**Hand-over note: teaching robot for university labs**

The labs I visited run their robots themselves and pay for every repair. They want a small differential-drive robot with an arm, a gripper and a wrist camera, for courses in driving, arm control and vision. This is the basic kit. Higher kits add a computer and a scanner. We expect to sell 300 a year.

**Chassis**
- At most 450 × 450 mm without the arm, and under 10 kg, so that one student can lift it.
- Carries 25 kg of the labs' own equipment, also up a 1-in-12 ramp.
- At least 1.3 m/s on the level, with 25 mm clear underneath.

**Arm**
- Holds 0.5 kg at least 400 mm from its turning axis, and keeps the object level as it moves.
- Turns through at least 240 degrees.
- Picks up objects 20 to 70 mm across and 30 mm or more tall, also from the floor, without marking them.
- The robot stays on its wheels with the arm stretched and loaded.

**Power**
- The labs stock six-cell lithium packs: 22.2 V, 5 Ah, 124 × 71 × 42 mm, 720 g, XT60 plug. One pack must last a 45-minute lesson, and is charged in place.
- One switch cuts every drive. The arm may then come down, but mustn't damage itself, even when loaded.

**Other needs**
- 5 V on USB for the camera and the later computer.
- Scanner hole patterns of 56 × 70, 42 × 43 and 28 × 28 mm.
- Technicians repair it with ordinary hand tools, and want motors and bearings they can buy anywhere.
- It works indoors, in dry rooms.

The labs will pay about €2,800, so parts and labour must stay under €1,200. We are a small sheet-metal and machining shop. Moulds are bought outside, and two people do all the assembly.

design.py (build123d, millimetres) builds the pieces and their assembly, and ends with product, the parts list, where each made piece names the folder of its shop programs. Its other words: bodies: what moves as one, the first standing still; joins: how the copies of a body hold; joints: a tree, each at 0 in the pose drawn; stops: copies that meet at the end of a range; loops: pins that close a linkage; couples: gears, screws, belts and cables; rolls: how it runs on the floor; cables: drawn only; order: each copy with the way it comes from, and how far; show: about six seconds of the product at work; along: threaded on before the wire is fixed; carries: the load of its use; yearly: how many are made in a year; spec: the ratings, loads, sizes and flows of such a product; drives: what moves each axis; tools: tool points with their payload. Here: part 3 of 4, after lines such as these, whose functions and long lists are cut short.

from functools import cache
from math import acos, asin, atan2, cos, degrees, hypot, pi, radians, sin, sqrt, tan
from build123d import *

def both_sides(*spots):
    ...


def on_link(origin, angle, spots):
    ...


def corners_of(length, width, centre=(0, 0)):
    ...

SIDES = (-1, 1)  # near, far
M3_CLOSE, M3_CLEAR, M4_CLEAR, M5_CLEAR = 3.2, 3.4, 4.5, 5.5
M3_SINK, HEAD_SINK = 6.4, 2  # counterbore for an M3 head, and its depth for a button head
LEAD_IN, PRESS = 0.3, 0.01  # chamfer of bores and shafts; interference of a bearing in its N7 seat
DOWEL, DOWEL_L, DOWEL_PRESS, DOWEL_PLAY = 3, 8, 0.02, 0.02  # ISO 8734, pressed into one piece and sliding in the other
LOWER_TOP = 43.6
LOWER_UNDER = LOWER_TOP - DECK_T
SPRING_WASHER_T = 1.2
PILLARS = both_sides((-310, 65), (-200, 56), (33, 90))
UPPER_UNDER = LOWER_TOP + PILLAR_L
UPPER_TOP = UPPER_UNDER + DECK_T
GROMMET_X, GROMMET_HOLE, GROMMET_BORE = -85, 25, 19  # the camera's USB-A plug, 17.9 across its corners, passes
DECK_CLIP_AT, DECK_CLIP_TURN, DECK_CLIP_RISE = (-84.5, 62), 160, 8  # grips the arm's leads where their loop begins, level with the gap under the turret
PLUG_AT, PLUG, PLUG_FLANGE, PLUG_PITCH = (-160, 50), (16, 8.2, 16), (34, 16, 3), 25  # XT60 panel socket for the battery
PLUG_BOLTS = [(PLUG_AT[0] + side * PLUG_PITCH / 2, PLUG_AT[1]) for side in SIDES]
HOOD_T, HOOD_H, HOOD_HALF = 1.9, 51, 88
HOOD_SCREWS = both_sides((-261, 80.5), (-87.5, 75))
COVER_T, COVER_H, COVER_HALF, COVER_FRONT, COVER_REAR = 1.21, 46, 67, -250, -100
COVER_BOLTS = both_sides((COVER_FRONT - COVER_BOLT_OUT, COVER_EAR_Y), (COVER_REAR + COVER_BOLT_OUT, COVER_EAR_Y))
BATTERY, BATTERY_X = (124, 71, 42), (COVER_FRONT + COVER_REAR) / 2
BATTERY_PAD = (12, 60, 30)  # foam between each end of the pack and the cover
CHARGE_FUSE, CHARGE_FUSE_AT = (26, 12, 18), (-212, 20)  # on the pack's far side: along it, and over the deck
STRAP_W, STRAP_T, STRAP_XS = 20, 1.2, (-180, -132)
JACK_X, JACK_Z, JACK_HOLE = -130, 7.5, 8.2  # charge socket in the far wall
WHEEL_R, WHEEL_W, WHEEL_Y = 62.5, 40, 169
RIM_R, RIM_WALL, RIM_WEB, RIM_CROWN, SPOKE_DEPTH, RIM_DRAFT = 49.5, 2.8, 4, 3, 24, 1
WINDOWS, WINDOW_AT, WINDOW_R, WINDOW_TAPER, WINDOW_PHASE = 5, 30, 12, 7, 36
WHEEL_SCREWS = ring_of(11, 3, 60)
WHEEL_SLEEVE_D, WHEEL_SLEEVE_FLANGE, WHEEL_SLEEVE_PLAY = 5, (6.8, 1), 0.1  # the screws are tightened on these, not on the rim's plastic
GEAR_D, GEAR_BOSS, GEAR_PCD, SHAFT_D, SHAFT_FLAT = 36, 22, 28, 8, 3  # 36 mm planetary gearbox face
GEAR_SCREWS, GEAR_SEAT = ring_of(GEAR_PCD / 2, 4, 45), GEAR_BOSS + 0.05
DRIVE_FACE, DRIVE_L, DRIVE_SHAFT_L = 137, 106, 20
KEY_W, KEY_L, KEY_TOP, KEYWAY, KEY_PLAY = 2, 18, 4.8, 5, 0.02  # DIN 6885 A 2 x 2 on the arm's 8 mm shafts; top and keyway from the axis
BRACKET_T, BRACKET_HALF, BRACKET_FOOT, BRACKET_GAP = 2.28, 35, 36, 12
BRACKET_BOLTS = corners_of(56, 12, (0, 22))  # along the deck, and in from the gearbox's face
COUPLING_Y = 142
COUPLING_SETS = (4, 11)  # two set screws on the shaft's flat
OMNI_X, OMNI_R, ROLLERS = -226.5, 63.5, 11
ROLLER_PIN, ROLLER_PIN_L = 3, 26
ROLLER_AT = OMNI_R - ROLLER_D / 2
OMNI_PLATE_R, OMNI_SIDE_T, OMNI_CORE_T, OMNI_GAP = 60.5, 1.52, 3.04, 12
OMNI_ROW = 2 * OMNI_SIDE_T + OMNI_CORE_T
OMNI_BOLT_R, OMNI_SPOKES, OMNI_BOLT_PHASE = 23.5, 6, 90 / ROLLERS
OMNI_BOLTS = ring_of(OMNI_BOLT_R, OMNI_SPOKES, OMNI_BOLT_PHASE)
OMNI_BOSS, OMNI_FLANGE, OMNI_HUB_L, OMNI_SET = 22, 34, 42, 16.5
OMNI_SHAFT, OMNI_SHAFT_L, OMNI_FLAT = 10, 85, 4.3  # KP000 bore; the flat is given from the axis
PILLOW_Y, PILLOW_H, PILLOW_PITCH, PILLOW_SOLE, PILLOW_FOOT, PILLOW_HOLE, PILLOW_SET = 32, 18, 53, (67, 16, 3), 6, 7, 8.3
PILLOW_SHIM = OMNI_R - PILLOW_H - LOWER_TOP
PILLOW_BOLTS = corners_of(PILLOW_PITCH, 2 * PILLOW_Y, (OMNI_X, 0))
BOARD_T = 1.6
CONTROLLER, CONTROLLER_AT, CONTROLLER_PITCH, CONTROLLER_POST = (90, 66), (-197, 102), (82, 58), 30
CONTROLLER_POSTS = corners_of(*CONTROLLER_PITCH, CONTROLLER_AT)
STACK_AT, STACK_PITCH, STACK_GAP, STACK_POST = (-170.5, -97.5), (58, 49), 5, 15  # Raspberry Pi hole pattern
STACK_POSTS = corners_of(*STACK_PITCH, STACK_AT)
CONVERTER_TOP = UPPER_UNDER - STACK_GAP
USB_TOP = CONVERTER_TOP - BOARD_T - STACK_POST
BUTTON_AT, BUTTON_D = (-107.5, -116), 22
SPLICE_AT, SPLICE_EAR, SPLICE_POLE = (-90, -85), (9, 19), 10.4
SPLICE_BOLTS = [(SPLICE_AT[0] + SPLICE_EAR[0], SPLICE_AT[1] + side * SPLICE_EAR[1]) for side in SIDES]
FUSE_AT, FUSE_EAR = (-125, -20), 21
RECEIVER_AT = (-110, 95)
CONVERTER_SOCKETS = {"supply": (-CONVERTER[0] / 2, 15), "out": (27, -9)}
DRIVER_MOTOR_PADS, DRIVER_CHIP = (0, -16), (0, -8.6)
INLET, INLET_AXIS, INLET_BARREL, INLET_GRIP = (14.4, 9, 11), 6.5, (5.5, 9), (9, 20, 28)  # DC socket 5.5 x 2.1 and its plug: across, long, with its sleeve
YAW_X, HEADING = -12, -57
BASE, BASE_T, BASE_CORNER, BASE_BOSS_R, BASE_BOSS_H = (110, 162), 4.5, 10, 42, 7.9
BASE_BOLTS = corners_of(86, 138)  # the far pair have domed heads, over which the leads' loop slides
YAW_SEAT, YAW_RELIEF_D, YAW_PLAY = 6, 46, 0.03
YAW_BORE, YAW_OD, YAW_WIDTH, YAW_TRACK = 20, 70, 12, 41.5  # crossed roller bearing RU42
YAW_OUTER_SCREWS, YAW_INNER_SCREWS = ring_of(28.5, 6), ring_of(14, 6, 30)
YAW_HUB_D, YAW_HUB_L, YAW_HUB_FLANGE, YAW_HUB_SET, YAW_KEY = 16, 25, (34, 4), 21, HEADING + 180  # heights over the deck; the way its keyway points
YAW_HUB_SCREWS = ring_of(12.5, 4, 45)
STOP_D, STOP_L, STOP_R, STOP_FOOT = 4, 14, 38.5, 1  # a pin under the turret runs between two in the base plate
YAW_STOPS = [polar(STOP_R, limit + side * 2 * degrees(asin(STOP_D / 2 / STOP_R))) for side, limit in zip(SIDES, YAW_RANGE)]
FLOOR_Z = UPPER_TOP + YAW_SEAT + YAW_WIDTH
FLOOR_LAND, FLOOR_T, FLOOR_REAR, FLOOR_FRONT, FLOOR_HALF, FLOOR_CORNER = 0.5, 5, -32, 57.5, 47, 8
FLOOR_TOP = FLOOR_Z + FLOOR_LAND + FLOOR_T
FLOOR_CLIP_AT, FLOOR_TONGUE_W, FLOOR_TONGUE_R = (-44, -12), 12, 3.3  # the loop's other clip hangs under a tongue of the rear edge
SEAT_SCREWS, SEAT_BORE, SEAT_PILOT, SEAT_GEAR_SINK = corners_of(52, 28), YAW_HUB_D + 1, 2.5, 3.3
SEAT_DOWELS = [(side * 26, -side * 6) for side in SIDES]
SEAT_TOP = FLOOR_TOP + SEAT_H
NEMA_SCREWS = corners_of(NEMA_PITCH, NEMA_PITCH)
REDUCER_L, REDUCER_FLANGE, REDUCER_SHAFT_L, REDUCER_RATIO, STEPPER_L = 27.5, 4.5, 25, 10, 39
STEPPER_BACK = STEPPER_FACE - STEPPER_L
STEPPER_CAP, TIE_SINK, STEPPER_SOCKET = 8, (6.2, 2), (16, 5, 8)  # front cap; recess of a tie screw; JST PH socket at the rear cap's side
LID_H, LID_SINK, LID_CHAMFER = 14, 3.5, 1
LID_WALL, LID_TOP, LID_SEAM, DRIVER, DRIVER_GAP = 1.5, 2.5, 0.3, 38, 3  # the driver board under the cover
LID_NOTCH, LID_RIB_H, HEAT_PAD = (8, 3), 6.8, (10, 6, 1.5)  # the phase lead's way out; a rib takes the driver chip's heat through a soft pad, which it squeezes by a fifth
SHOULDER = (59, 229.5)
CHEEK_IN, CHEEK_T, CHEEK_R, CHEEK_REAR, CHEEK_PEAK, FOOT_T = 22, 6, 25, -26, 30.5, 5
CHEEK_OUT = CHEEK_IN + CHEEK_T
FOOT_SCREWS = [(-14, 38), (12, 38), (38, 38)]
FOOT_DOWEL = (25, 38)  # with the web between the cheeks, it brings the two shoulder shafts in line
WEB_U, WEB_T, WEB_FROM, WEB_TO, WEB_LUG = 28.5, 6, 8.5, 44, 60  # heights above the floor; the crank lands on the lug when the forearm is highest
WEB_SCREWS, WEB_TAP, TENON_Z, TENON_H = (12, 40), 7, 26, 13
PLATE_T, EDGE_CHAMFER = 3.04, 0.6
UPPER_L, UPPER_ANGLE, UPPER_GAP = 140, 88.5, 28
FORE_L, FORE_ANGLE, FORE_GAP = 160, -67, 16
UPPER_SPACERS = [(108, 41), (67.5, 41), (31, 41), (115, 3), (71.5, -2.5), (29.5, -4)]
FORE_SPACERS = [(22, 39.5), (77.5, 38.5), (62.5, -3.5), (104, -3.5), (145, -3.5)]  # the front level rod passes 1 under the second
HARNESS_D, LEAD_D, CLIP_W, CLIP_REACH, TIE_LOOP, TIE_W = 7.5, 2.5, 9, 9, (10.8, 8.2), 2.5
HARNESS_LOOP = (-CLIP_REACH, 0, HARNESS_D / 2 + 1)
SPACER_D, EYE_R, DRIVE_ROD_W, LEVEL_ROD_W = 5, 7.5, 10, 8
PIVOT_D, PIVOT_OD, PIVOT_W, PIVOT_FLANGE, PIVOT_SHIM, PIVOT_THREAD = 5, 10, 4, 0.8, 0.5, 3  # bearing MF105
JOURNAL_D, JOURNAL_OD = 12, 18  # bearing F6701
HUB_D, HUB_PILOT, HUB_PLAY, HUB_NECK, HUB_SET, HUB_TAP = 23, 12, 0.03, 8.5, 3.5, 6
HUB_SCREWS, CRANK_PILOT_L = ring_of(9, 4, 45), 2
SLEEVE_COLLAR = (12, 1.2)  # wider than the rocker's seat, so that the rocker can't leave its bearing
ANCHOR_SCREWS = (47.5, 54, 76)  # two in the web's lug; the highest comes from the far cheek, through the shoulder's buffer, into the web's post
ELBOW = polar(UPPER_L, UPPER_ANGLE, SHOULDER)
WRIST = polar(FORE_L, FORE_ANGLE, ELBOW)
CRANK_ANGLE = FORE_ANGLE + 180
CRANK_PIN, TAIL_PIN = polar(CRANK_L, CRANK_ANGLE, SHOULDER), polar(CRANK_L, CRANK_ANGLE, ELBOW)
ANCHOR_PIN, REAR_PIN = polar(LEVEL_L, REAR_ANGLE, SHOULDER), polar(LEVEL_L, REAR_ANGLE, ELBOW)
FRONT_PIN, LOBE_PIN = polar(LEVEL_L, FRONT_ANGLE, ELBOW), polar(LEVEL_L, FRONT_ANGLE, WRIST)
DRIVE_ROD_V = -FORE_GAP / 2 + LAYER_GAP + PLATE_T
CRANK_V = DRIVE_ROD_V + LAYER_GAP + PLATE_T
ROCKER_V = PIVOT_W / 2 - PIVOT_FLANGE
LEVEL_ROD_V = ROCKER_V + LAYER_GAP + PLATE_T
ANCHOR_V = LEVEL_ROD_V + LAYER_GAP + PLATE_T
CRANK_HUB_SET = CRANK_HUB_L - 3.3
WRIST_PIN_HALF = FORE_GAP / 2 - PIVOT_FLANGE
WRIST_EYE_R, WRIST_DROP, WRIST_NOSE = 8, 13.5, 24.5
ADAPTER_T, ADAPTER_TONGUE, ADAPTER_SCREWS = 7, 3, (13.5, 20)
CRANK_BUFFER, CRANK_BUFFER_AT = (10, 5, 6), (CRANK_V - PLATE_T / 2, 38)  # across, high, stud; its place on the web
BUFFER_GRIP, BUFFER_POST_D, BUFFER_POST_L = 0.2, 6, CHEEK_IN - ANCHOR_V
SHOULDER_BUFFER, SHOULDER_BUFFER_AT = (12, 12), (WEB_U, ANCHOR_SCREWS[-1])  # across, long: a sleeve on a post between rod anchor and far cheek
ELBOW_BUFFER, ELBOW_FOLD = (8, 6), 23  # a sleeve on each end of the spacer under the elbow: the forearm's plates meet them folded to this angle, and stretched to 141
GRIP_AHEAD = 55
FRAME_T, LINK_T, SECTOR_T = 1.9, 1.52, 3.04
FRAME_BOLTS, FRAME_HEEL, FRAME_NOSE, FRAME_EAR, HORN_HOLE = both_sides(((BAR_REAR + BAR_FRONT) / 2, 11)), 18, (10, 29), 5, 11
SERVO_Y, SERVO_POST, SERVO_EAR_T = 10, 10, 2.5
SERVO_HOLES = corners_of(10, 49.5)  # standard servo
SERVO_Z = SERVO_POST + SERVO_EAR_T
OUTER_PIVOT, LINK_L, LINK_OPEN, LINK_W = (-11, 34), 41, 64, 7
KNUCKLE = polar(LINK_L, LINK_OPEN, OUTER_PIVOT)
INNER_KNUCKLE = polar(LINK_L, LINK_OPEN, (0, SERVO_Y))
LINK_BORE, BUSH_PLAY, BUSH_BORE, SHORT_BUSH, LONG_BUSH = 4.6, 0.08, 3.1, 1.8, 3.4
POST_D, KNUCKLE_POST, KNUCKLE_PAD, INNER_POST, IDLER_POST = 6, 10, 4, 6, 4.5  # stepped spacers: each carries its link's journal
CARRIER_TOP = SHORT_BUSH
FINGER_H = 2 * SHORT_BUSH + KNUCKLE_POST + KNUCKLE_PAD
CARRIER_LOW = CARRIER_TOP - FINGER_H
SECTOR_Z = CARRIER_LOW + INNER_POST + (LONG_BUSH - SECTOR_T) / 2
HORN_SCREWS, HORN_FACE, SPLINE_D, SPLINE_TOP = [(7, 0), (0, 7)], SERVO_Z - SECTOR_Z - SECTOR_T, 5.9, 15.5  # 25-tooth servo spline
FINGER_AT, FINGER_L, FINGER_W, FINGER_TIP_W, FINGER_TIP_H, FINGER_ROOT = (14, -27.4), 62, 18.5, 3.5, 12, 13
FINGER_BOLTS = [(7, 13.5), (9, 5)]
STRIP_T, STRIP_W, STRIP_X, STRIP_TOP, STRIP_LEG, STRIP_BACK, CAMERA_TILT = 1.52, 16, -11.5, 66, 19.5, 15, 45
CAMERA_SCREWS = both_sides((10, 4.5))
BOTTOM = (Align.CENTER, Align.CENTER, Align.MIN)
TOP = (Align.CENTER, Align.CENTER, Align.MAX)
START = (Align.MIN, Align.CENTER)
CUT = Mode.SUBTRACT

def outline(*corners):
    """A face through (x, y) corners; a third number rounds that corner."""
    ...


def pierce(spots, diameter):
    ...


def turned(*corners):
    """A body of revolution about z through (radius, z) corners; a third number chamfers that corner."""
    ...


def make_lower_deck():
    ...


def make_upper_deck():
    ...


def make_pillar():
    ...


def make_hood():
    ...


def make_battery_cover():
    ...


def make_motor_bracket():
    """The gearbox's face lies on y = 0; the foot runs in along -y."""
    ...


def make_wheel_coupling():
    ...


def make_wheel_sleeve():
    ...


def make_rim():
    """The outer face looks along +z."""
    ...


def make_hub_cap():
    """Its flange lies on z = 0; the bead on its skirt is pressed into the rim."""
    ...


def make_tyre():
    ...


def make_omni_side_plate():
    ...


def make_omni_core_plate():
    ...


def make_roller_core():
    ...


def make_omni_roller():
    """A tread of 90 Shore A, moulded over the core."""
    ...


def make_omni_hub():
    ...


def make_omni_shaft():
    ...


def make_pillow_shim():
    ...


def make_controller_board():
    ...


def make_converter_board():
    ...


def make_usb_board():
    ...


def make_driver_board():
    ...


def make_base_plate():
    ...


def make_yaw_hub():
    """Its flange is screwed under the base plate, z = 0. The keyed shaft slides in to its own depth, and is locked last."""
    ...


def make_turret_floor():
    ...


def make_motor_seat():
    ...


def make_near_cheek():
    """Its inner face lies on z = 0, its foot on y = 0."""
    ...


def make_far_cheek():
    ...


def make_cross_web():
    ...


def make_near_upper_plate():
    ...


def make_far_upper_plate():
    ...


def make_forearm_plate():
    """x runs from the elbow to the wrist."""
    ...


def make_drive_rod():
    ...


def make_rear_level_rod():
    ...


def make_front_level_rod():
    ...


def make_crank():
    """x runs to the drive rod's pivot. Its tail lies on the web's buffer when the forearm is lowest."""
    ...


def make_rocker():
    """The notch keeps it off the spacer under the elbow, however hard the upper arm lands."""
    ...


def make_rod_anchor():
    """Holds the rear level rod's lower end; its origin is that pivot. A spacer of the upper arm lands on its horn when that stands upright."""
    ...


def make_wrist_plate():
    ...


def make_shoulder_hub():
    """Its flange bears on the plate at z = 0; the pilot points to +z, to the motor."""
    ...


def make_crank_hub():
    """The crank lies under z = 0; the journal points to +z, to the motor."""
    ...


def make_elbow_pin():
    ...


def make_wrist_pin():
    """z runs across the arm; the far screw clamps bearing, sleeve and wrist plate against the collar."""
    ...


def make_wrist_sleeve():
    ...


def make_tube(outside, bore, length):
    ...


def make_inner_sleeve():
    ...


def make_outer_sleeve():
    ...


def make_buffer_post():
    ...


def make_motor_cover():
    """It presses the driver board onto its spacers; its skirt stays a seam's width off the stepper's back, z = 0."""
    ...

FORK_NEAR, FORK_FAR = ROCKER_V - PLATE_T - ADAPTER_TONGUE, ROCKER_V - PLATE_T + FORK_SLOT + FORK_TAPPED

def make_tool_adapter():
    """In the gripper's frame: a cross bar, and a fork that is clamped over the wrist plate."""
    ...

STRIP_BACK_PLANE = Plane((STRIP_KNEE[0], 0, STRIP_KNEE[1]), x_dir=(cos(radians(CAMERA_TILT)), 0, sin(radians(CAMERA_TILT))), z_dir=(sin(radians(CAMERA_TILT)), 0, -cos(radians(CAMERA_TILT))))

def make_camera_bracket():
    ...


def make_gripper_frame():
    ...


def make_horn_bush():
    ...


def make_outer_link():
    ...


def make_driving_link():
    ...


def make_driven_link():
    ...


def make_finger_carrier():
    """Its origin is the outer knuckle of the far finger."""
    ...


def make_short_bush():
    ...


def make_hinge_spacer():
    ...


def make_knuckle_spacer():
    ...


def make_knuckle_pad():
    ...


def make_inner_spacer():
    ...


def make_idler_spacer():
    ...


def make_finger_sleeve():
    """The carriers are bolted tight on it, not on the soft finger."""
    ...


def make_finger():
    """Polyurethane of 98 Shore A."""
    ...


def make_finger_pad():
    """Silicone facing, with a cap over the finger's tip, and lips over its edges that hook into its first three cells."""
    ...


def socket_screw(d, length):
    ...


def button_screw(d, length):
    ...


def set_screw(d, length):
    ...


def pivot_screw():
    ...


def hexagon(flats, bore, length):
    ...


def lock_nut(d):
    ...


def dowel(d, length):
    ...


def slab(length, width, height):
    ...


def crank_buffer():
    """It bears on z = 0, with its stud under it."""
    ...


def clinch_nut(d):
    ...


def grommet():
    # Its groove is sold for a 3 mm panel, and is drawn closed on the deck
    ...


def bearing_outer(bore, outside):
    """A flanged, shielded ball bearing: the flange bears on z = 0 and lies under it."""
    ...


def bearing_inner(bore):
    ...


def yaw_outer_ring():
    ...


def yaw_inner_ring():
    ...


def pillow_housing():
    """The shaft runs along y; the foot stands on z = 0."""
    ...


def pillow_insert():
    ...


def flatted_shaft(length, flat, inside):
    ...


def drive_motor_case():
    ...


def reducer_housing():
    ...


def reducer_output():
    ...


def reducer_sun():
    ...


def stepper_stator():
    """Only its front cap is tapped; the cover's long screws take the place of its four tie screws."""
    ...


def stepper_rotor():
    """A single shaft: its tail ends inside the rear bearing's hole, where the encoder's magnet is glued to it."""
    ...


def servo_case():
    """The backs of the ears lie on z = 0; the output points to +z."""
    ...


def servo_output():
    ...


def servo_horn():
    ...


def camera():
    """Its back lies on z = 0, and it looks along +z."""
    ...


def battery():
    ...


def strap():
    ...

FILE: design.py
def battery_socket():
    """Its flange lies on z = 0; the plug goes in from above."""
    length, width, height = PLUG
    with BuildPart() as socket:
        with BuildSketch():
            SlotOverall(*PLUG_FLANGE[:2])
            pierce([(side * PLUG_PITCH / 2, 0) for side in SIDES], M3_CLOSE)
        extrude(amount=PLUG_FLANGE[2])
        with BuildSketch():
            RectangleRounded(length, width, 1)
        extrude(amount=PLUG_FLANGE[2] - height)
        with Locations((0, 0, PLUG_FLANGE[2])):
            add(battery_plug(), mode=CUT)
    return socket.part


def battery_plug():
    """Two corners of its nose are cut off, so that it goes in one way only."""
    length, width, height = PLUG
    with BuildPart() as plug:
        with BuildSketch():
            RectangleRounded(length, width, 1)
        extrude(amount=height / 2)
        with BuildSketch() as nose:
            Rectangle(length - 2, width - 2)
            chamfer(nose.vertices().group_by(Axis.X)[0], 1.8)
        extrude(amount=-height / 2)
    return plug.part


def charge_socket():
    return turned((0, -13), (3.25, -13), (3.25, -8), (4, -8), (4, 0), (5, 0), (5, 2), (2.85, 2), (2.85, -7), (1, -7), (1, 0), (0, 0))


def charge_fuse():
    """It is stuck to the pack by its face y = 0; its cap pulls off upward."""
    length, width, height = CHARGE_FUSE
    with BuildPart() as holder:
        with BuildSketch():
            with Locations((0, width / 2)):
                RectangleRounded(length, width, 2)
        extrude(amount=height)
    return holder.part


def supply_socket():
    """It stands on z = 0, with its mouth on x = 0."""
    with BuildPart() as socket:
        Box(*INLET, align=(Align.MIN, Align.CENTER, Align.MIN))
        with Locations(Plane((0, 0, INLET_AXIS), z_dir=(1, 0, 0))):
            Cylinder(INLET_BARREL[0] / 2 - PRESS, INLET_BARREL[1], align=BOTTOM, mode=CUT)
    return socket.part


def supply_plug():
    """z = 0 is the socket's mouth."""
    (barrel, depth), (across, grip, end) = INLET_BARREL, INLET_GRIP
    return turned((0, -depth), (barrel / 2, -depth, LEAD_IN), (barrel / 2, 1.5), (across / 2, 1.5, 0.8), (across / 2, grip, 1), (3, grip), (2.5, end), (0, end))


def button_body():
    return turned((0, -16), (BUTTON_D / 2, -16), (BUTTON_D / 2, 0), (13, 0), (13, 2.2, 1), (8.6, 2.2), (8.6, -3.4), (0, -3.4))


def button_contacts():
    with BuildPart() as block:
        with Locations((0, 0, -16)):
            Box(15, 15, 13, align=TOP)
        with Locations(*[(x, y, -29) for x, y in corners_of(9, 8)]):
            Box(2.8, 0.8, 8, align=TOP)
    return block.part


def button_cap():
    return turned((0, -0.3), (8.5, -0.3), (8.5, 2.3, 0.25), (0, 2.3))


def splice_block():
    """Eight ways in front, two behind, and an ear in each corner between them."""
    with BuildPart() as block:
        with BuildSketch(Plane.XZ):
            add(outline((-14, 0), (5, 0), (5, 13), (-3, 16, 8), (-11, 13, 2), (-11, 9), (-14, 9)))
        extrude(amount=22, both=True)
        with BuildSketch(Plane.XZ):
            add(outline((5, 0), (18, 0), (18, 9), (15.5, 9), (15.5, 14, 2), (10, 16, 5), (5, 13)))
        extrude(amount=15, both=True)
        with BuildSketch():
            with Locations(*both_sides(SPLICE_EAR)):
                RectangleRounded(10, 10, 3)
                Circle(M3_CLEAR / 2, mode=CUT)
        extrude(amount=3)
        with Locations(Plane((-14, 0, 5), x_dir=(0, 1, 0), z_dir=(1, 0, 0))):
            with GridLocations(5.2, 0, 8, 1):
                Cylinder(2, 8, mode=CUT)
        with Locations(*both_sides((18, SPLICE_POLE, 5))):
            Cylinder(2.5, 8, rotation=(0, 90, 0), mode=CUT)
        with Locations(*both_sides((-5.5, 22, 9), (1, 22, 9))):  # windows of the case's catches
            Box(3, 2, 1.2, mode=CUT)
        with Locations(*both_sides((0, SPLICE_POLE))):
            add(splice_levers(), mode=CUT)
    return block.part


def splice_levers():
    """One pole's levers: four on the front slope, and a wide one behind."""
    with BuildPart() as levers:
        for y in (-7.8, -2.6, 2.6, 7.8):
            with BuildSketch(Plane.XZ.offset(y)):
                add(outline((-12, 11), (-3, 13), (-3, 16.6), (-12, 14)))
            extrude(amount=2, both=True)
        with BuildSketch(Plane.XZ):
            add(outline((11, 11), (16.5, 11), (16.5, 17), (11, 16.5)))
        extrude(amount=3.5, both=True)
        with Locations((-4, 0, 12.5)):  # their pivot and its link, inside the block
            Box(2, 19, 2)
        with Locations((4, 0, 12)):
            Box(16, 2, 1)
    return levers.part


def spring_washer():
    """DIN 127 B, M5, pressed flat."""
    with BuildPart() as washer:
        add(make_tube(9.2, 5.1, SPRING_WASHER_T))
        with Locations(Pos(4.6, 0, SPRING_WASHER_T / 2) * Rot(30, 0, 0)):
            Box(4.6, 0.3, 4 * SPRING_WASHER_T, mode=CUT)
    return washer.part


def fuse_holder():
    with BuildPart() as holder:
        with BuildSketch():
            RectangleRounded(14, 32, 2)
        extrude(amount=26)
        with BuildSketch():
            with Locations((0, FUSE_EAR - 3)):
                SlotOverall(15, 9, rotation=90)
            pierce([(0, FUSE_EAR)], M3_CLEAR)
        extrude(amount=3)
    return holder.part


def receiver():
    with BuildPart() as case:
        with BuildSketch():
            RectangleRounded(42, 32, 3)
        extrude(amount=11)
    return case.part


def cable_clip(loop, bore, hole, width):
    """A P-clip: its foot lies on z = 0, its loop beside the screw."""
    with BuildPart() as clip:
        with BuildSketch():
            with Locations((loop[0] + 0.5, 0)):
                RectangleRounded(width / 2 - loop[0] - 0.5, width, 1, align=START)
            Circle(hole / 2, mode=CUT)
        extrude(amount=1)
        with Locations(Plane(loop, z_dir=(0, 1, 0))):
            Cylinder(loop[2], width)
            Cylinder(bore / 2, width, mode=CUT)
    return clip.part


def cable_tie():
    """It lies slantwise round a spacer, whose axis is at the origin, and round the leads that cross it on the +y side."""
    wide, high = TIE_LOOP
    with BuildPart() as tie:
        with BuildSketch():
            with Locations((0, (high - SPACER_D) / 2)):
                RectangleRounded(wide + 2, high + 2, 3)
                RectangleRounded(wide, high, 2, mode=CUT)
        extrude(amount=TIE_W / 2, both=True)
        with Locations((0, -SPACER_D / 2, 0)):
            Box(5, 3.6, 4.7, align=(Align.CENTER, Align.MAX, Align.CENTER))
    return tie.part


# ---------------------------------------------------------------- places

ARM = Location((YAW_X, 0, 0), (0, 0, HEADING))
GRIP = ARM * Pos(WRIST[0] + GRIP_AHEAD, 0, WRIST[1] - WRIST_DROP)
FLIP = Rot(180, 0, 0)
BASE_PLACE = Pos(YAW_X, 0, UPPER_TOP)
OMNI = Pos(OMNI_X, 0, OMNI_R) * Rot(90, 0, 0) * Rot(0, 0, -90)
OMNI_ROWS = [OMNI * Pos(0, 0, OMNI_GAP / 2), OMNI * Rot(0, 0, OMNI_BOLT_PHASE) * FLIP * Rot(0, 0, -OMNI_BOLT_PHASE) * Pos(0, 0, OMNI_GAP / 2)]
ROLLER_PLACES = [row * Rot(0, 0, 360 * k / ROLLERS) * Pos(ROLLER_AT, 0, OMNI_ROW / 2) * Rot(90, 0, 0) for row in OMNI_ROWS for k in range(ROLLERS)]
INSERTS = [Plane((OMNI_X, side * PILLOW_Y, OMNI_R), x_dir=(0, 0, 1), z_dir=(0, side, 0)).location for side in SIDES]
DRIVES = [Plane((0, side * DRIVE_FACE, WHEEL_R), x_dir=(-side, 0, 0), z_dir=(0, side, 0)).location for side in SIDES]
AXLES = [drive * Rot(0, 0, WINDOW_PHASE) for drive in DRIVES]
WHEELS = [axle * Pos(0, 0, WHEEL_Y - DRIVE_FACE) for axle in AXLES]
COUPLINGS = [axle * Pos(0, 0, COUPLING_Y - DRIVE_FACE) for axle in AXLES]
BRACKET_SPOTS = [(x, side * (DRIVE_FACE - y)) for side in SIDES for x, y in BRACKET_BOLTS]
SMALL_BOLTS = [*SPLICE_BOLTS, (FUSE_AT[0], FUSE_AT[1] + FUSE_EAR)]
PLUG_PLACE = Pos(*PLUG_AT, UPPER_TOP + PLUG_FLANGE[2])

BASE_SPOTS = [(YAW_X + x, y) for x, y in BASE_BOLTS]
CONTROLLER_PLACE, CONVERTER_PLACE, USB_PLACE = Pos(*CONTROLLER_AT, LOWER_TOP + CONTROLLER_POST), Pos(*STACK_AT, CONVERTER_TOP) * FLIP, Pos(*STACK_AT, USB_TOP) * FLIP
INLET_PLACE = CONVERTER_PLACE * Pos(*CONVERTER_SOCKETS["supply"], BOARD_T)
INLET_PLUG = INLET_PLACE * Pos(0, 0, INLET_AXIS) * Rot(0, -90, 0)
DECK_CLIP = Pos(*DECK_CLIP_AT, UPPER_TOP + DECK_CLIP_RISE) * Rot(0, 0, DECK_CLIP_TURN)
FLOOR_CLIP = ARM * Pos(*FLOOR_CLIP_AT, FLOOR_TOP - FLOOR_T) * FLIP
CHARGE_FUSE_PLACE = Pos(CHARGE_FUSE_AT[0], BATTERY[1] / 2, UPPER_TOP + CHARGE_FUSE_AT[1])
JACK = Plane((JACK_X, COVER_HALF, UPPER_TOP + JACK_Z), z_dir=(0, 1, 0)).location


def up(spots, z, frame=Pos()):
    return [frame * Pos(x, y, z) for x, y in spots]


def down(spots, z, frame=Pos()):
    return [place * FLIP for place in up(spots, z, frame)]


def across(point, v, way=-1, angle=0):
    """A place in the arm's plane, with z toward the near (-1) or the far side (1), and x at angle above level."""
    return ARM * Pos(point[0], v, point[1]) * Rot(-90 * way, 0, 0) * Rot(0, 0, -way * angle)


def radial(frame, z, radius):
    return frame * Pos(radius, 0, z) * Rot(0, 90, 0)


def jaw(side, point, z, thickness, angle=0):
    """A flat piece of the far finger, or the same turned over for the near one."""
    return GRIP * Pos(point[0], side * point[1], z + thickness * (side < 0)) * Rot(90 - 90 * side, 0, 0) * Rot(0, 0, angle)


STEPPERS = [ARM * Pos(0, 0, SEAT_TOP) * FLIP * Rot(0, 0, 90), across(SHOULDER, -CHEEK_OUT, 1, -45), across(SHOULDER, CHEEK_OUT, -1, 135)]  # yaw, shoulder, crank
LIDS = [stepper * Pos(0, 0, STEPPER_BACK) * FLIP for stepper in STEPPERS]
OUTPUTS = [Pos(YAW_X, 0, SEAT_TOP) * Rot(0, 0, YAW_KEY) * FLIP, across(SHOULDER, -CHEEK_OUT, 1, UPPER_ANGLE - 180), across(SHOULDER, CHEEK_OUT, -1, FORE_ANGLE)]
YAW_HUB = BASE_PLACE * Rot(0, 0, YAW_KEY)
WEB = ARM * Plane((WEB_U, 0, FLOOR_TOP), x_dir=(0, 1, 0), z_dir=(1, 0, 0)).location
SHOULDER_HUB, CRANK_HUB = across(SHOULDER, -UPPER_GAP / 2, -1, UPPER_ANGLE - 180), across(SHOULDER, CRANK_V, 1, FORE_ANGLE)
UPPER_SPOTS, FORE_SPOTS = on_link(SHOULDER, UPPER_ANGLE, UPPER_SPACERS), on_link(ELBOW, FORE_ANGLE, FORE_SPACERS)
FOOT_SPOTS = both_sides(*FOOT_SCREWS)
HARNESS_SPOT = FOOT_SPOTS.pop(3)  # the middle screw of the far foot holds the leads' clip too
HARNESS = ARM * Pos(*HARNESS_SPOT, FLOOR_TOP + FOOT_T) * Rot(0, 0, -90)
LANES = (3, 6.2)  # across the upper arm: the camera's lead and the servo's
TIE_V = sum(LANES) / 2
TIES = [across(spot, v, -1, angle) * Rot(0, 45, 0) for spot, v, angle in ((UPPER_SPOTS[4], TIE_V, UPPER_ANGLE + 180), (FORE_SPOTS[2], 0, FORE_ANGLE), (FORE_SPOTS[3], 0, FORE_ANGLE), (UPPER_SPOTS[5], TIE_V, UPPER_ANGLE + 180))]
# Pivot bearings 1 to 6 ride on shoulder screws: tail, crank, anchor, rocker rear and front, wrist lobe; 7 is the rocker's own; 8 to 11 carry the forearm and the wrist
SCREWED_PIVOTS = [across(TAIL_PIN, -FORE_GAP / 2 - PLATE_T, 1), across(CRANK_PIN, DRIVE_ROD_V - PLATE_T, 1), across(ANCHOR_PIN, ANCHOR_V), *[across(point, ROCKER_V - PLATE_T, 1) for point in (REAR_PIN, FRONT_PIN, LOBE_PIN)]]
PIVOTS = [*SCREWED_PIVOTS, across(ELBOW, ROCKER_V), *[across(point, side * FORE_GAP / 2, side) for point in (ELBOW, WRIST) for side in SIDES]]
JOURNAL = across(SHOULDER, UPPER_GAP / 2, 1)
BUFFER_POST = across((SHOULDER_BUFFER_AT[0], FLOOR_TOP + SHOULDER_BUFFER_AT[1]), ANCHOR_V, 1)
HORN = GRIP * Pos(0, SERVO_Y, SERVO_Z) * Rot(0, 0, LINK_OPEN) * FLIP
CAMERA_PLACE = GRIP * STRIP_BACK_PLANE.location
FINGER_SPOT = (KNUCKLE[0] + FINGER_AT[0], KNUCKLE[1] + FINGER_AT[1])
FINGER_SPOTS = both_sides(*[(FINGER_SPOT[0] + x, FINGER_SPOT[1] + y) for x, y in FINGER_BOLTS])
HINGE_SPOTS, KNUCKLE_SPOTS, INNER_SPOTS, IDLER_SPOT = both_sides(OUTER_PIVOT), both_sides(KNUCKLE), both_sides(INNER_KNUCKLE), [(0, -SERVO_Y)]
HINGE_LOW, IDLER_LOW = -KNUCKLE_POST - SHORT_BUSH, -FRAME_T - IDLER_POST - LONG_BUSH
LINK_LEVELS = ((SHORT_BUSH - LINK_T) / 2, HINGE_LOW + (SHORT_BUSH - LINK_T) / 2)


def each(places, piece):
    return [place * piece for place in places]


if __name__ == "__main__":
    assembly = Compound(children=[
        Pos(0, 0, LOWER_UNDER) * make_lower_deck(),  # Lower deck-1
        Pos(0, 0, UPPER_UNDER) * make_upper_deck(),  # Upper deck-1
        *each(up(PILLARS, LOWER_TOP), make_pillar()),  # Pillar
        *each(down(PILLARS, LOWER_UNDER) + up(PILLARS, UPPER_TOP), make_tube(10, 5.3, 1)),  # Pillar washer
        *each(down(PILLARS, LOWER_UNDER - 1) + up(PILLARS, UPPER_TOP + 1), spring_washer()),  # Spring washer
        *each(down(PILLARS, LOWER_UNDER - 1 - SPRING_WASHER_T) + up(PILLARS, UPPER_TOP + 1 + SPRING_WASHER_T), socket_screw(5, 14)),  # Pillar screw
        Pos(0, 0, UPPER_TOP) * make_hood(),  # Hood-1
        *each(down(HOOD_SCREWS, UPPER_UNDER), clinch_nut(3)),  # Hood nut
        *each(up(HOOD_SCREWS, UPPER_TOP + HOOD_T), button_screw(3, 6)),  # Hood screw
        Pos(0, 0, UPPER_TOP) * make_battery_cover(),  # Battery cover-1
        *each(up(COVER_BOLTS, UPPER_TOP + COVER_T), socket_screw(4, 6)),  # Cover bolt
        *each(down(COVER_BOLTS, UPPER_UNDER), clinch_nut(4)),  # Cover nut
        Pos(BATTERY_X, 0, UPPER_TOP) * battery(),  # Battery-1
        *each([Pos(x, 0, UPPER_TOP) for x in STRAP_XS], strap()),  # Battery strap
        *each([Pos(BATTERY_X + side * ((COVER_REAR - COVER_FRONT - BATTERY_PAD[0]) / 2 - COVER_T), 0, UPPER_TOP) for side in SIDES], slab(*BATTERY_PAD)),  # Battery pad
        CHARGE_FUSE_PLACE * charge_fuse(),  # Charge fuse-1
        Pos(*PLUG_AT, UPPER_TOP) * battery_socket(),  # Battery socket-1
        PLUG_PLACE * battery_plug(),  # Battery plug-1
        JACK * charge_socket(),  # Charge socket-1
        JACK * Pos(0, 0, -COVER_T) * FLIP * hexagon(10, 8, 2),  # Charge socket nut-1
        Pos(GROMMET_X, 0, UPPER_UNDER) * grommet(),  # Grommet-1
        Pos(*BUTTON_AT, UPPER_TOP) * button_body(),  # Power button-1
        Pos(*BUTTON_AT, UPPER_TOP) * button_contacts(),  # Power button contacts-1
        Pos(*BUTTON_AT, UPPER_TOP) * button_cap(),  # Power button cap-1
        Pos(*BUTTON_AT, UPPER_UNDER) * FLIP * hexagon(25, BUTTON_D, 3),  # Power button nut-1
        Pos(*SPLICE_AT, LOWER_TOP) * splice_block(),  # Splice block-1
        Pos(SPLICE_AT[0], SPLICE_AT[1] + SPLICE_POLE, LOWER_TOP) * splice_levers(),  # Splice plus levers-1
        Pos(SPLICE_AT[0], SPLICE_AT[1] - SPLICE_POLE, LOWER_TOP) * splice_levers(),  # Splice minus levers-1
        Pos(*FUSE_AT, LOWER_TOP) * fuse_holder(),  # Fuse holder-1
        *each(up(SMALL_BOLTS, LOWER_TOP + 3) + up(PLUG_BOLTS, UPPER_TOP + PLUG_FLANGE[2]), button_screw(3, 12)),  # Terminal bolt
        *each(down(SMALL_BOLTS, LOWER_UNDER) + down(PLUG_BOLTS, UPPER_UNDER), lock_nut(3)),  # Terminal nut
        Pos(*RECEIVER_AT, LOWER_TOP) * receiver(),  # Radio receiver-1
        CONTROLLER_PLACE * make_controller_board(),  # Controller board-1
        *each(up(CONTROLLER_POSTS, LOWER_TOP), hexagon(5.5, 3, CONTROLLER_POST)),  # Controller post
        *each(down(CONTROLLER_POSTS, LOWER_UNDER) + up(CONTROLLER_POSTS, LOWER_TOP + CONTROLLER_POST + BOARD_T), button_screw(3, 8)),  # Controller screw
        CONVERTER_PLACE * make_converter_board(),  # Converter board-1
        INLET_PLACE * supply_socket(),  # Supply socket-1
        INLET_PLUG * supply_plug(),  # Supply plug-1
        USB_PLACE * make_usb_board(),  # USB board-1
        *each(up(STACK_POSTS, CONVERTER_TOP), make_tube(5, 2.7, STACK_GAP)),  # Stack spacer
        *each(up(STACK_POSTS, USB_TOP), hexagon(5, 2.5, STACK_POST)),  # Stack post
        *each(up(STACK_POSTS, UPPER_TOP), button_screw(2.5, 16)),  # Stack top screw
        *each(down(STACK_POSTS, USB_TOP - BOARD_T), button_screw(2.5, 8)),  # Stack screw
        *each([Pos(0, side * DRIVE_FACE, LOWER_TOP) * Rot(0, 0, 90 - 90 * side) for side in SIDES], make_motor_bracket()),  # Motor bracket
        *each(up(BRACKET_SPOTS, LOWER_TOP + BRACKET_T), socket_screw(4, 12)),  # Bracket bolt
        *each(down(BRACKET_SPOTS, LOWER_UNDER), lock_nut(4)),  # Bracket nut
        *each(DRIVES, drive_motor_case()),  # Drive motor
        *each(AXLES, flatted_shaft(DRIVE_SHAFT_L, 15, 12)),  # Drive motor shaft
        *each([place for drive in DRIVES for place in up(GEAR_SCREWS, BRACKET_T, drive)], button_screw(3, 8)),  # Drive motor screw
        *each(COUPLINGS, make_wheel_coupling()),  # Wheel coupling
        *each([radial(coupling, z, SHAFT_FLAT + 6) for coupling in COUPLINGS for z in COUPLING_SETS], set_screw(4, 6)),  # Coupling set screw
        *each(WHEELS, make_rim()),  # Rim
        *each(WHEELS, make_tyre()),  # Tyre
        *each([place for wheel in WHEELS for place in down(WHEEL_SCREWS, WHEEL_W / 2 - SPOKE_DEPTH + RIM_WEB, wheel)], make_wheel_sleeve()),  # Wheel sleeve
        *each([place for wheel in WHEELS for place in up(WHEEL_SCREWS, WHEEL_W / 2 - SPOKE_DEPTH + RIM_WEB + WHEEL_SLEEVE_FLANGE[1], wheel)], button_screw(3, 12)),  # Wheel screw
        *each([wheel * Pos(0, 0, WHEEL_W / 2 + RIM_CROWN) for wheel in WHEELS], make_hub_cap()),  # Hub cap
        *each([row * Pos(0, 0, z) for row in OMNI_ROWS for z in (0, OMNI_ROW - OMNI_SIDE_T)], make_omni_side_plate()),  # Omni side plate
        *each([row * Pos(0, 0, OMNI_SIDE_T) for row in OMNI_ROWS], make_omni_core_plate()),  # Omni core plate
        *each(ROLLER_PLACES, make_omni_roller()),  # Omni roller
        *each(ROLLER_PLACES, make_roller_core()),  # Roller core
        *each([place * Pos(0, 0, -ROLLER_PIN_L / 2) for place in ROLLER_PLACES], dowel(ROLLER_PIN, ROLLER_PIN_L)),  # Roller pin
        *each(up(OMNI_BOLTS, -OMNI_GAP / 2, OMNI), make_tube(6, 3.2, OMNI_GAP)),  # Omni spacer
        *each(up(OMNI_BOLTS, OMNI_GAP / 2 + OMNI_ROW, OMNI), socket_screw(3, 30)),  # Omni bolt
        *each(down(OMNI_BOLTS, -OMNI_GAP / 2 - OMNI_ROW, OMNI), lock_nut(3)),  # Omni nut
        OMNI * Rot(0, 0, 180) * make_omni_hub(),  # Omni hub-1
        radial(OMNI * Rot(0, 0, 180), OMNI_SET, OMNI_FLAT + 6) * set_screw(4, 6),  # Omni set screw-1
        OMNI * Rot(0, 0, 180) * make_omni_shaft(),  # Omni shaft-1
        *each(up(both_sides((OMNI_X, PILLOW_Y)), LOWER_TOP), make_pillow_shim()),  # Pillow shim
        *each(up(both_sides((OMNI_X, PILLOW_Y)), LOWER_TOP + PILLOW_SHIM), pillow_housing()),  # Pillow block
        *each(INSERTS, pillow_insert()),  # Pillow insert
        *each([radial(insert, PILLOW_SET, OMNI_FLAT + 3) for insert in INSERTS], set_screw(3, 3)),  # Pillow set screw
        *each(up(PILLOW_BOLTS, LOWER_TOP + PILLOW_SHIM + PILLOW_FOOT), make_tube(10, 5.3, 1)),  # Pillow washer
        *each(up(PILLOW_BOLTS, LOWER_TOP + PILLOW_SHIM + PILLOW_FOOT + 1), socket_screw(5, 20)),  # Pillow bolt
        *each(down(PILLOW_BOLTS, LOWER_UNDER), lock_nut(5)),  # Pillow nut
        BASE_PLACE * make_base_plate(),  # Base plate-1
        *each(up(BASE_SPOTS[::2], UPPER_TOP + BASE_T), make_tube(9, 4.3, 0.8)),  # Base washer
        *each(up(BASE_SPOTS[::2], UPPER_TOP + BASE_T + 0.8), socket_screw(4, 14)),  # Base bolt
        *each(up(BASE_SPOTS[1::2], UPPER_TOP + BASE_T), button_screw(4, 16)),  # Far base bolt
        *each(down(BASE_SPOTS, UPPER_UNDER), lock_nut(4)),  # Base nut
        BASE_PLACE * Pos(0, 0, YAW_SEAT) * yaw_outer_ring(),  # Yaw bearing outer ring-1
        ARM * Pos(0, 0, UPPER_TOP + YAW_SEAT) * yaw_inner_ring(),  # Yaw bearing inner ring-1
        *each(up(YAW_OUTER_SCREWS, YAW_SEAT + YAW_WIDTH - 3.3, BASE_PLACE), socket_screw(3, 14)),  # Yaw bearing screw
        YAW_HUB * make_yaw_hub(),  # Yaw hub-1
        *each(down(YAW_HUB_SCREWS, -YAW_HUB_FLANGE[1], YAW_HUB), button_screw(3, 8)),  # Yaw hub screw
        radial(YAW_HUB, YAW_HUB_SET, KEY_TOP + 3) * set_screw(3, 3),  # Yaw set screw-1
        ARM * Pos(0, 0, FLOOR_Z) * make_turret_floor(),  # Turret floor-1
        *each([*up(YAW_STOPS, STOP_FOOT, BASE_PLACE), ARM * Pos(STOP_R, 0, FLOOR_TOP - STOP_L)], dowel(STOP_D, STOP_L)),  # Stop pin
        *each(up(SEAT_DOWELS + both_sides(FOOT_DOWEL), FLOOR_TOP - DOWEL_L / 2, ARM), dowel(DOWEL, DOWEL_L)),  # Turret dowel
        *each(up(YAW_INNER_SCREWS, FLOOR_TOP - HEAD_SINK, ARM), button_screw(3, 8)),  # Floor screw
        ARM * Pos(0, 0, FLOOR_TOP) * make_motor_seat(),  # Motor seat-1
        *each(down(GEAR_SCREWS, FLOOR_TOP + SEAT_GEAR_SINK, ARM) + up(SEAT_SCREWS, SEAT_TOP - HEAD_SINK, ARM), socket_screw(3, 8)),  # Seat screw
        across((0, FLOOR_TOP), -CHEEK_IN) * make_near_cheek(),  # Near cheek-1
        across((0, FLOOR_TOP), CHEEK_IN, 1, 180) * make_far_cheek(),  # Far cheek-1
        *each(up(FOOT_SPOTS, FLOOR_TOP + FOOT_T, ARM) + [HARNESS * Pos(0, 0, 1)], button_screw(3, 10)),  # Foot screw
        *each([HARNESS, DECK_CLIP, FLOOR_CLIP], cable_clip(HARNESS_LOOP, HARNESS_D, M3_CLOSE, CLIP_W)),  # Harness clip
        Pos(*DECK_CLIP_AT, UPPER_TOP) * make_tube(6, M3_CLOSE, DECK_CLIP_RISE),  # Clip spacer-1
        DECK_CLIP * Pos(0, 0, 1) * button_screw(3, 20),  # Clip screw-1
        ARM * Pos(*FLOOR_CLIP_AT, FLOOR_TOP) * button_screw(3, 12),  # Floor clip screw-1
        *each([*down([DECK_CLIP_AT], UPPER_UNDER), FLOOR_CLIP * Pos(0, 0, 1)], lock_nut(3)),  # Clip nut
        WEB * make_cross_web(),  # Cross web-1
        WEB * Pos(*CRANK_BUFFER_AT, WEB_T / 2) * crank_buffer(),  # Crank buffer-1
        *each([across((WEB_U, FLOOR_TOP + z), side * (CHEEK_OUT - HEAD_SINK), side) for side in SIDES for z in WEB_SCREWS], button_screw(3, 10)),  # Web screw
        *each([place for stepper in STEPPERS[1:] for place in up(GEAR_SCREWS, CHEEK_T, stepper)], button_screw(3, 12)),  # Reducer screw
        *each(STEPPERS, reducer_housing()),  # Reducer housing
        *each(OUTPUTS, reducer_output()),  # Reducer output
        *each(STEPPERS, reducer_sun()),  # Reducer sun
        *each(STEPPERS, stepper_stator()),  # Stepper stator
        *each(STEPPERS, stepper_rotor()),  # Stepper rotor
        *each([place for stepper in STEPPERS for place in up(NEMA_SCREWS, -REDUCER_L, stepper)], socket_screw(3, 8)),  # Stepper screw
        *each([lid * Pos(0, 0, -1.5) for lid in LIDS], turned((0, 0), (3, 0, 0.2), (3, 2.5, 0.2), (0, 2.5))),  # Encoder magnet
        *each([place for lid in LIDS for place in up(NEMA_SCREWS, -TIE_SINK[1], lid)], make_tube(6, 3.2, TIE_SINK[1] + DRIVER_GAP)),  # Driver spacer
        *each([lid * Pos(0, 0, DRIVER_GAP) for lid in LIDS], make_driver_board()),  # Driver board
        *each(LIDS, make_motor_cover()),  # Motor cover
        *each([lid * Pos(*DRIVER_CHIP, LID_RIB_H - HEAT_PAD[2]) for lid in LIDS], slab(*HEAT_PAD)),  # Heat pad
        *each([place for lid in LIDS for place in up(NEMA_SCREWS, LID_H - LID_SINK, lid)], socket_screw(3, 45)),  # Motor cover screw
        SHOULDER_HUB * make_shoulder_hub(),  # Shoulder hub-1
        CRANK_HUB * make_crank_hub(),  # Crank hub-1
        *each([radial(SHOULDER_HUB, -HUB_SET, KEY_TOP + 6), radial(CRANK_HUB, CRANK_HUB_SET, KEY_TOP + 6)], set_screw(4, 6)),  # Hub set screw
        *each(up(HUB_SCREWS, PLATE_T, SHOULDER_HUB) + down(HUB_SCREWS, -PLATE_T, CRANK_HUB), button_screw(3, 8)),  # Hub screw
        across(SHOULDER, -UPPER_GAP / 2, -1, UPPER_ANGLE) * make_near_upper_plate(),  # Near upper plate-1
        across(SHOULDER, UPPER_GAP / 2 + PLATE_T, -1, UPPER_ANGLE) * make_far_upper_plate(),  # Far upper plate-1
        *each([across(spot, UPPER_GAP / 2) for spot in UPPER_SPOTS], make_tube(SPACER_D, 3, UPPER_GAP)),  # Upper spacer
        *each([across(spot, side * (UPPER_GAP / 2 + PLATE_T), side) for side in SIDES for spot in [*UPPER_SPOTS, ELBOW]], button_screw(3, 8)),  # Upper screw
        *each([across(UPPER_SPOTS[3], side * UPPER_GAP / 2, -side) for side in SIDES], make_tube(ELBOW_BUFFER[0], SPACER_D - BUFFER_GRIP, ELBOW_BUFFER[1])),  # Elbow buffer
        BUFFER_POST * make_buffer_post(),  # Buffer post-1
        BUFFER_POST * Pos(0, 0, (BUFFER_POST_L - SHOULDER_BUFFER[1]) / 2) * make_tube(SHOULDER_BUFFER[0], BUFFER_POST_D - BUFFER_GRIP, SHOULDER_BUFFER[1]),  # Shoulder buffer-1
        BUFFER_POST * Pos(0, 0, BUFFER_POST_L + CHEEK_T - HEAD_SINK) * button_screw(3, 25),  # Buffer screw-1
        *each(TIES, cable_tie()),  # Cable tie
        JOURNAL * bearing_outer(JOURNAL_D, JOURNAL_OD),  # Shoulder bearing outer ring-1
        JOURNAL * bearing_inner(JOURNAL_D),  # Shoulder bearing inner ring-1
        across(ELBOW, 0) * make_elbow_pin(),  # Elbow pin-1
        *each([across(ELBOW, side * (PIVOT_W / 2 + PIVOT_SHIM + SLEEVE_COLLAR[1]), side) for side in SIDES], make_inner_sleeve()),  # Inner sleeve
        *each([across(ELBOW, side * UPPER_GAP / 2, -side) for side in SIDES], make_outer_sleeve()),  # Outer sleeve
        *each([across(ELBOW, v, -1, FORE_ANGLE) for v in (-FORE_GAP / 2, FORE_GAP / 2 + PLATE_T)], make_forearm_plate()),  # Forearm plate
        *each([across(spot, FORE_GAP / 2) for spot in FORE_SPOTS], make_tube(SPACER_D, 3, FORE_GAP)),  # Forearm spacer
        *each([across(spot, side * (FORE_GAP / 2 + PLATE_T), side) for side in SIDES for spot in FORE_SPOTS], button_screw(3, 8)),  # Forearm screw
        *each(PIVOTS, bearing_outer(PIVOT_D, PIVOT_OD)),  # Pivot outer ring
        *each(PIVOTS, bearing_inner(PIVOT_D)),  # Pivot inner ring
        *each([pivot * Pos(0, 0, PIVOT_W - PIVOT_FLANGE) for pivot in SCREWED_PIVOTS] + [across(ELBOW, side * PIVOT_W / 2, side) for side in SIDES], make_tube(7, 5.1, PIVOT_SHIM)),  # Pivot shim
        *each([pivot * Pos(0, 0, -PIVOT_FLANGE) * FLIP for pivot in SCREWED_PIVOTS], pivot_screw()),  # Pivot screw
        across(SHOULDER, CRANK_V, -1, CRANK_ANGLE) * make_crank(),  # Crank-1
        across(CRANK_PIN, DRIVE_ROD_V, -1, UPPER_ANGLE) * make_drive_rod(),  # Drive rod-1
        across(ANCHOR_PIN, ANCHOR_V) * make_rod_anchor(),  # Rod anchor-1
        *each([across((WEB_U, FLOOR_TOP + z), ANCHOR_V, 1) for z in ANCHOR_SCREWS[:-1]], button_screw(3, 8)),  # Anchor screw
        across(ANCHOR_PIN, LEVEL_ROD_V, -1, UPPER_ANGLE) * make_rear_level_rod(),  # Rear level rod-1
        across(ELBOW, ROCKER_V) * make_rocker(),  # Rocker-1
        across(FRONT_PIN, LEVEL_ROD_V, -1, FORE_ANGLE) * make_front_level_rod(),  # Front level rod-1
        across(WRIST, ROCKER_V) * make_wrist_plate(),  # Wrist plate-1
        across(WRIST, 0, 1) * make_wrist_pin(),  # Wrist pin-1
        across(WRIST, ROCKER_V, 1) * make_wrist_sleeve(),  # Wrist sleeve-1
        *each([across(WRIST, side * (WRIST_PIN_HALF + PIVOT_W), side) for side in SIDES], make_tube(7, 3.2, 0.5)),  # Wrist washer
        *each([across(WRIST, side * (WRIST_PIN_HALF + PIVOT_W + 0.5), side) for side in SIDES], button_screw(3, 6)),  # Wrist screw
        GRIP * make_tool_adapter(),  # Tool adapter-1
        *each([across((WRIST[0] + x, WRIST[1] - WRIST_DROP + ADAPTER_T / 2), FORK_NEAR) for x in ADAPTER_SCREWS], button_screw(3, 10)),  # Adapter screw
        GRIP * make_camera_bracket(),  # Camera bracket-1

        CAMERA_PLACE * Pos(0, 0, STRIP_T / 2) * camera(),  # Camera-1
        *each(down(CAMERA_SCREWS, -STRIP_T / 2, CAMERA_PLACE), button_screw(2.5, 5)),  # Camera screw
        GRIP * make_gripper_frame(),  # Gripper frame-1
        GRIP * Pos(0, SERVO_Y, -FRAME_T) * make_horn_bush(),  # Horn bush-1
        *each(up(FRAME_BOLTS, ADAPTER_T + STRIP_T, GRIP), button_screw(3, 16)),  # Frame bolt
        *each(down(FRAME_BOLTS, -FRAME_T, GRIP), lock_nut(3)),  # Frame nut
        GRIP * Pos(0, SERVO_Y, SERVO_Z) * Rot(0, 180, 0) * servo_case(),  # Servo-1
        HORN * servo_output(),  # Servo output-1
        HORN * servo_horn(),  # Servo horn-1
        HORN * Pos(0, 0, HORN_FACE) * button_screw(3, 8),  # Spline screw-1
        *each(up(SERVO_HOLES, 0, GRIP), make_tube(6, 3, SERVO_POST)),  # Servo post
        *each(down(SERVO_HOLES, -FRAME_T, GRIP) + up(SERVO_HOLES, SERVO_Z, GRIP), button_screw(3, 6)),  # Servo screw
        jaw(1, (0, SERVO_Y), SECTOR_Z, SECTOR_T, LINK_OPEN) * make_driving_link(),  # Driving link-1
        jaw(-1, (0, SERVO_Y), SECTOR_Z, SECTOR_T, LINK_OPEN) * make_driven_link(),  # Driven link-1
        *each(down(HORN_SCREWS, 0, jaw(1, (0, SERVO_Y), SECTOR_Z, SECTOR_T, LINK_OPEN)), button_screw(3, 6)),  # Horn screw
        *each([jaw(side, OUTER_PIVOT, z, LINK_T, LINK_OPEN) for z in LINK_LEVELS for side in SIDES], make_outer_link()),  # Outer link
        *each([jaw(side, KNUCKLE, z, LINK_T) for z in (CARRIER_LOW - LINK_T, CARRIER_TOP) for side in SIDES], make_finger_carrier()),  # Finger carrier
        *each(up(HINGE_SPOTS, 0, GRIP), make_short_bush()),  # Short bush
        *each(down(HINGE_SPOTS, -KNUCKLE_POST, GRIP), make_hinge_spacer()),  # Hinge spacer
        *each(up(KNUCKLE_SPOTS, 0, GRIP), make_knuckle_spacer()),  # Knuckle spacer
        *each(up(KNUCKLE_SPOTS, CARRIER_LOW + KNUCKLE_PAD, GRIP), make_knuckle_pad()),  # Knuckle pad
        *each(up(INNER_SPOTS, CARRIER_LOW + INNER_POST, GRIP), make_inner_spacer()),  # Inner spacer
        *each(down(IDLER_SPOT, -FRAME_T - IDLER_POST, GRIP), make_idler_spacer()),  # Idler spacer
        *each(down(HINGE_SPOTS, HINGE_LOW, GRIP), button_screw(3, 20)),  # Hinge bolt
        *each(up(HINGE_SPOTS, SHORT_BUSH, GRIP), lock_nut(3)),  # Hinge nut
        *each(up(IDLER_SPOT, 0, GRIP), button_screw(3, 16)),  # Idler bolt
        *each(down(IDLER_SPOT, IDLER_LOW, GRIP), lock_nut(3)),  # Idler nut
        *each(down(INNER_SPOTS, CARRIER_LOW - LINK_T, GRIP), button_screw(3, 16)),  # Inner bolt
        *each(up(INNER_SPOTS, CARRIER_LOW + INNER_POST + LONG_BUSH, GRIP), lock_nut(3)),  # Inner nut
        *each(down(KNUCKLE_SPOTS + FINGER_SPOTS, CARRIER_LOW - LINK_T, GRIP), button_screw(3, 25)),  # Carrier bolt
        *each(up(KNUCKLE_SPOTS + FINGER_SPOTS, CARRIER_TOP + LINK_T, GRIP), lock_nut(3)),  # Carrier nut
        *each(up(FINGER_SPOTS, CARRIER_LOW, GRIP), make_finger_sleeve()),  # Finger sleeve
        *each([jaw(side, FINGER_SPOT, CARRIER_LOW + FINGER_H / 2, 0) for side in SIDES], make_finger()),  # Finger
        *each([jaw(side, FINGER_SPOT, CARRIER_LOW + FINGER_H / 2, 0) for side in SIDES], make_finger_pad()),  # Finger pad
    ])


# ---------------------------------------------------------------- product


def copies(name, *numbers):
    return [f"{name}-{n}" for n in numbers]


def run(name, count, first=1):
    return copies(name, *range(first, first + count))


def spot(place, x=0, y=0, z=0):
    return [round(v, 4) for v in (place * Pos(x, y, z)).position]


def aim(place, x=0, y=0, z=1):
    return [round(v, 6) for v in (place * Pos(x, y, z)).position - place.position]


UP, DOWN = [0, 0, 1], [0, 0, -1]
OUT, BACK, NEAR, FAR = aim(ARM, 1, 0, 0), aim(ARM, -1, 0, 0), aim(ARM, 0, -1, 0), aim(ARM, 0, 1, 0)


def put(names, way=None, travel=30):
    return {"put": names if isinstance(names, list) else [names], **({"from": way, "travel": travel} if way else {})}


def group(name, way, travel, *steps):
    return [{"group": name, "steps": list(steps)}, put("@" + name, way, travel)]


def made(name, material, finish, **more):
    return {name: {"folder": name.lower().replace(" ", "_"), "material": material, "finish": finish, **more}}


def standard(designation, *names, finish="stainless steel"):
    return {name: {"bought": designation, "finish": finish} for name in names}


def unit(name, designation, material, finish, grams, *threads):
    return {name: {"bought": designation, "material": material, "finish": finish, "grams": grams, **({"threads": list(threads)} if threads else {})}}


def thread(d, start, end, male=False, pitch=None):
    return {"male": male, "d": d, "pitch": pitch or {2.5: 0.45, 3: 0.5, 4: 0.7}[d], "from": list(start), "to": list(end)}


def threads(spots, d, z_from, z_to):
    return [thread(d, (x, y, z_from), (x, y, z_to)) for x, y in spots]


SHEET, PLATE = "aluminium 5052-H32", "aluminium 6061-T6"
GREY, BRIGHT, BLACK = "#a3adbb paint", "aluminium", "black anodised"
DRIVE_MOTOR = "planetary gear motor 36 mm, 24 V, 35 W, 27:1, 230 rpm, 1.3 N m, 500-line encoder"
REDUCER = "planetary reducer 36 mm for NEMA 17, 10:1, 3 N m, shaft 8 with key"
STEPPER = "NEMA stepper motor 17, 42 x 39, single shaft 5, 1.5 A, 0.42 N m, with JST PH socket"
SERVO = "hobby servo standard 60 g, digital, 5 V, 180 deg, 2 N m"
BUTTON = "panel push button 22 mm, latching, flush, 28 V DC 15 A"
SPLICE = "lever splice block, 2 poles of 4 ways, 32 A"
PILLOW = "pillow block bearing KP000, shaft 10"
YAW_BEARING = "bolted crossed roller bearing 20 x 70 x 12, static 8.35 kN"
PIVOT_BEARING, JOURNAL_BEARING = "flanged ball bearing MF105ZZ 5 x 10 x 4", "flanged ball bearing F6701ZZ 12 x 18 x 4"
CHARGE_SOCKET = "DC panel socket 5.5 x 2.1, M8, 5 A, with nut"

pieces = {
    **made("Lower deck", SHEET, GREY), **made("Upper deck", SHEET, GREY), **made("Hood", SHEET, "#b4bfcc paint"),
    **made("Pillar", "aluminium 6063-T6", BRIGHT), **made("Battery cover", "steel DC01", "black paint"), **made("Motor bracket", "structural steel S355", "zinc steel"),
    **made("Wheel coupling", PLATE, BRIGHT), **made("Rim", "ABS", "silver paint", inside="black plastic"), **made("Tyre", "rubber NR", "black rubber"), **made("Hub cap", "TPU", "black plastic"),
    **made("Omni side plate", SHEET, BLACK), **made("Omni core plate", SHEET, BLACK), **made("Omni roller", "TPU", "black rubber"), **made("Omni hub", PLATE, BLACK),
    **made("Omni shaft", "stainless steel 303", "stainless steel"), **made("Pillow shim", SHEET, BRIGHT),
    **made("Controller board", "FR4", "green plastic"), **made("Converter board", "FR4", "green plastic"), **made("USB board", "FR4", "green plastic"), **made("Driver board", "FR4", "green plastic"),
    **made("Base plate", PLATE, BRIGHT), **made("Yaw hub", PLATE, BRIGHT), **made("Turret floor", PLATE, BRIGHT), **made("Motor seat", PLATE, BRIGHT),
    **made("Near cheek", PLATE, BRIGHT), **made("Far cheek", PLATE, BRIGHT), **made("Cross web", PLATE, BRIGHT), **made("Motor cover", PLATE, BLACK),
    **made("Shoulder hub", PLATE, BRIGHT), **made("Crank hub", PLATE, BRIGHT), **made("Near upper plate", PLATE, BRIGHT), **made("Far upper plate", PLATE, BRIGHT), **made("Forearm plate", PLATE, BRIGHT),
    **made("Crank", PLATE, BRIGHT), **made("Drive rod", PLATE, BRIGHT), **made("Rod anchor", PLATE, BRIGHT), **made("Rear level rod", PLATE, BRIGHT), **made("Rocker", PLATE, BRIGHT),
    **made("Front level rod", PLATE, BRIGHT), **made("Wrist plate", PLATE, BRIGHT), **made("Tool adapter", PLATE, BRIGHT), **made("Camera bracket", SHEET, BRIGHT),
    **made("Elbow pin", "stainless steel 303", "stainless steel"), **made("Wrist pin", "stainless steel 303", "stainless steel"), **made("Buffer post", "stainless steel 303", "stainless steel"),
    **made("Inner sleeve", "brass C360", "brass"), **made("Outer sleeve", "brass C360", "brass"), **made("Short bush", "brass C360", "brass"),
    **made("Roller core", "brass C360", "brass"), **made("Wheel sleeve", "brass C360", "brass"), **made("Horn bush", "brass C360", "brass"), **made("Knuckle spacer", "free-cutting steel 11SMnPb30", "blackened steel"),
    **made("Hinge spacer", "stainless steel 303", "stainless steel"), **made("Knuckle pad", "stainless steel 303", "stainless steel"),
    **made("Inner spacer", "stainless steel 303", "stainless steel"), **made("Idler spacer", "stainless steel 303", "stainless steel"),
    **made("Wrist sleeve", "brass C360", "brass"), **made("Finger sleeve", "brass C360", "brass"),
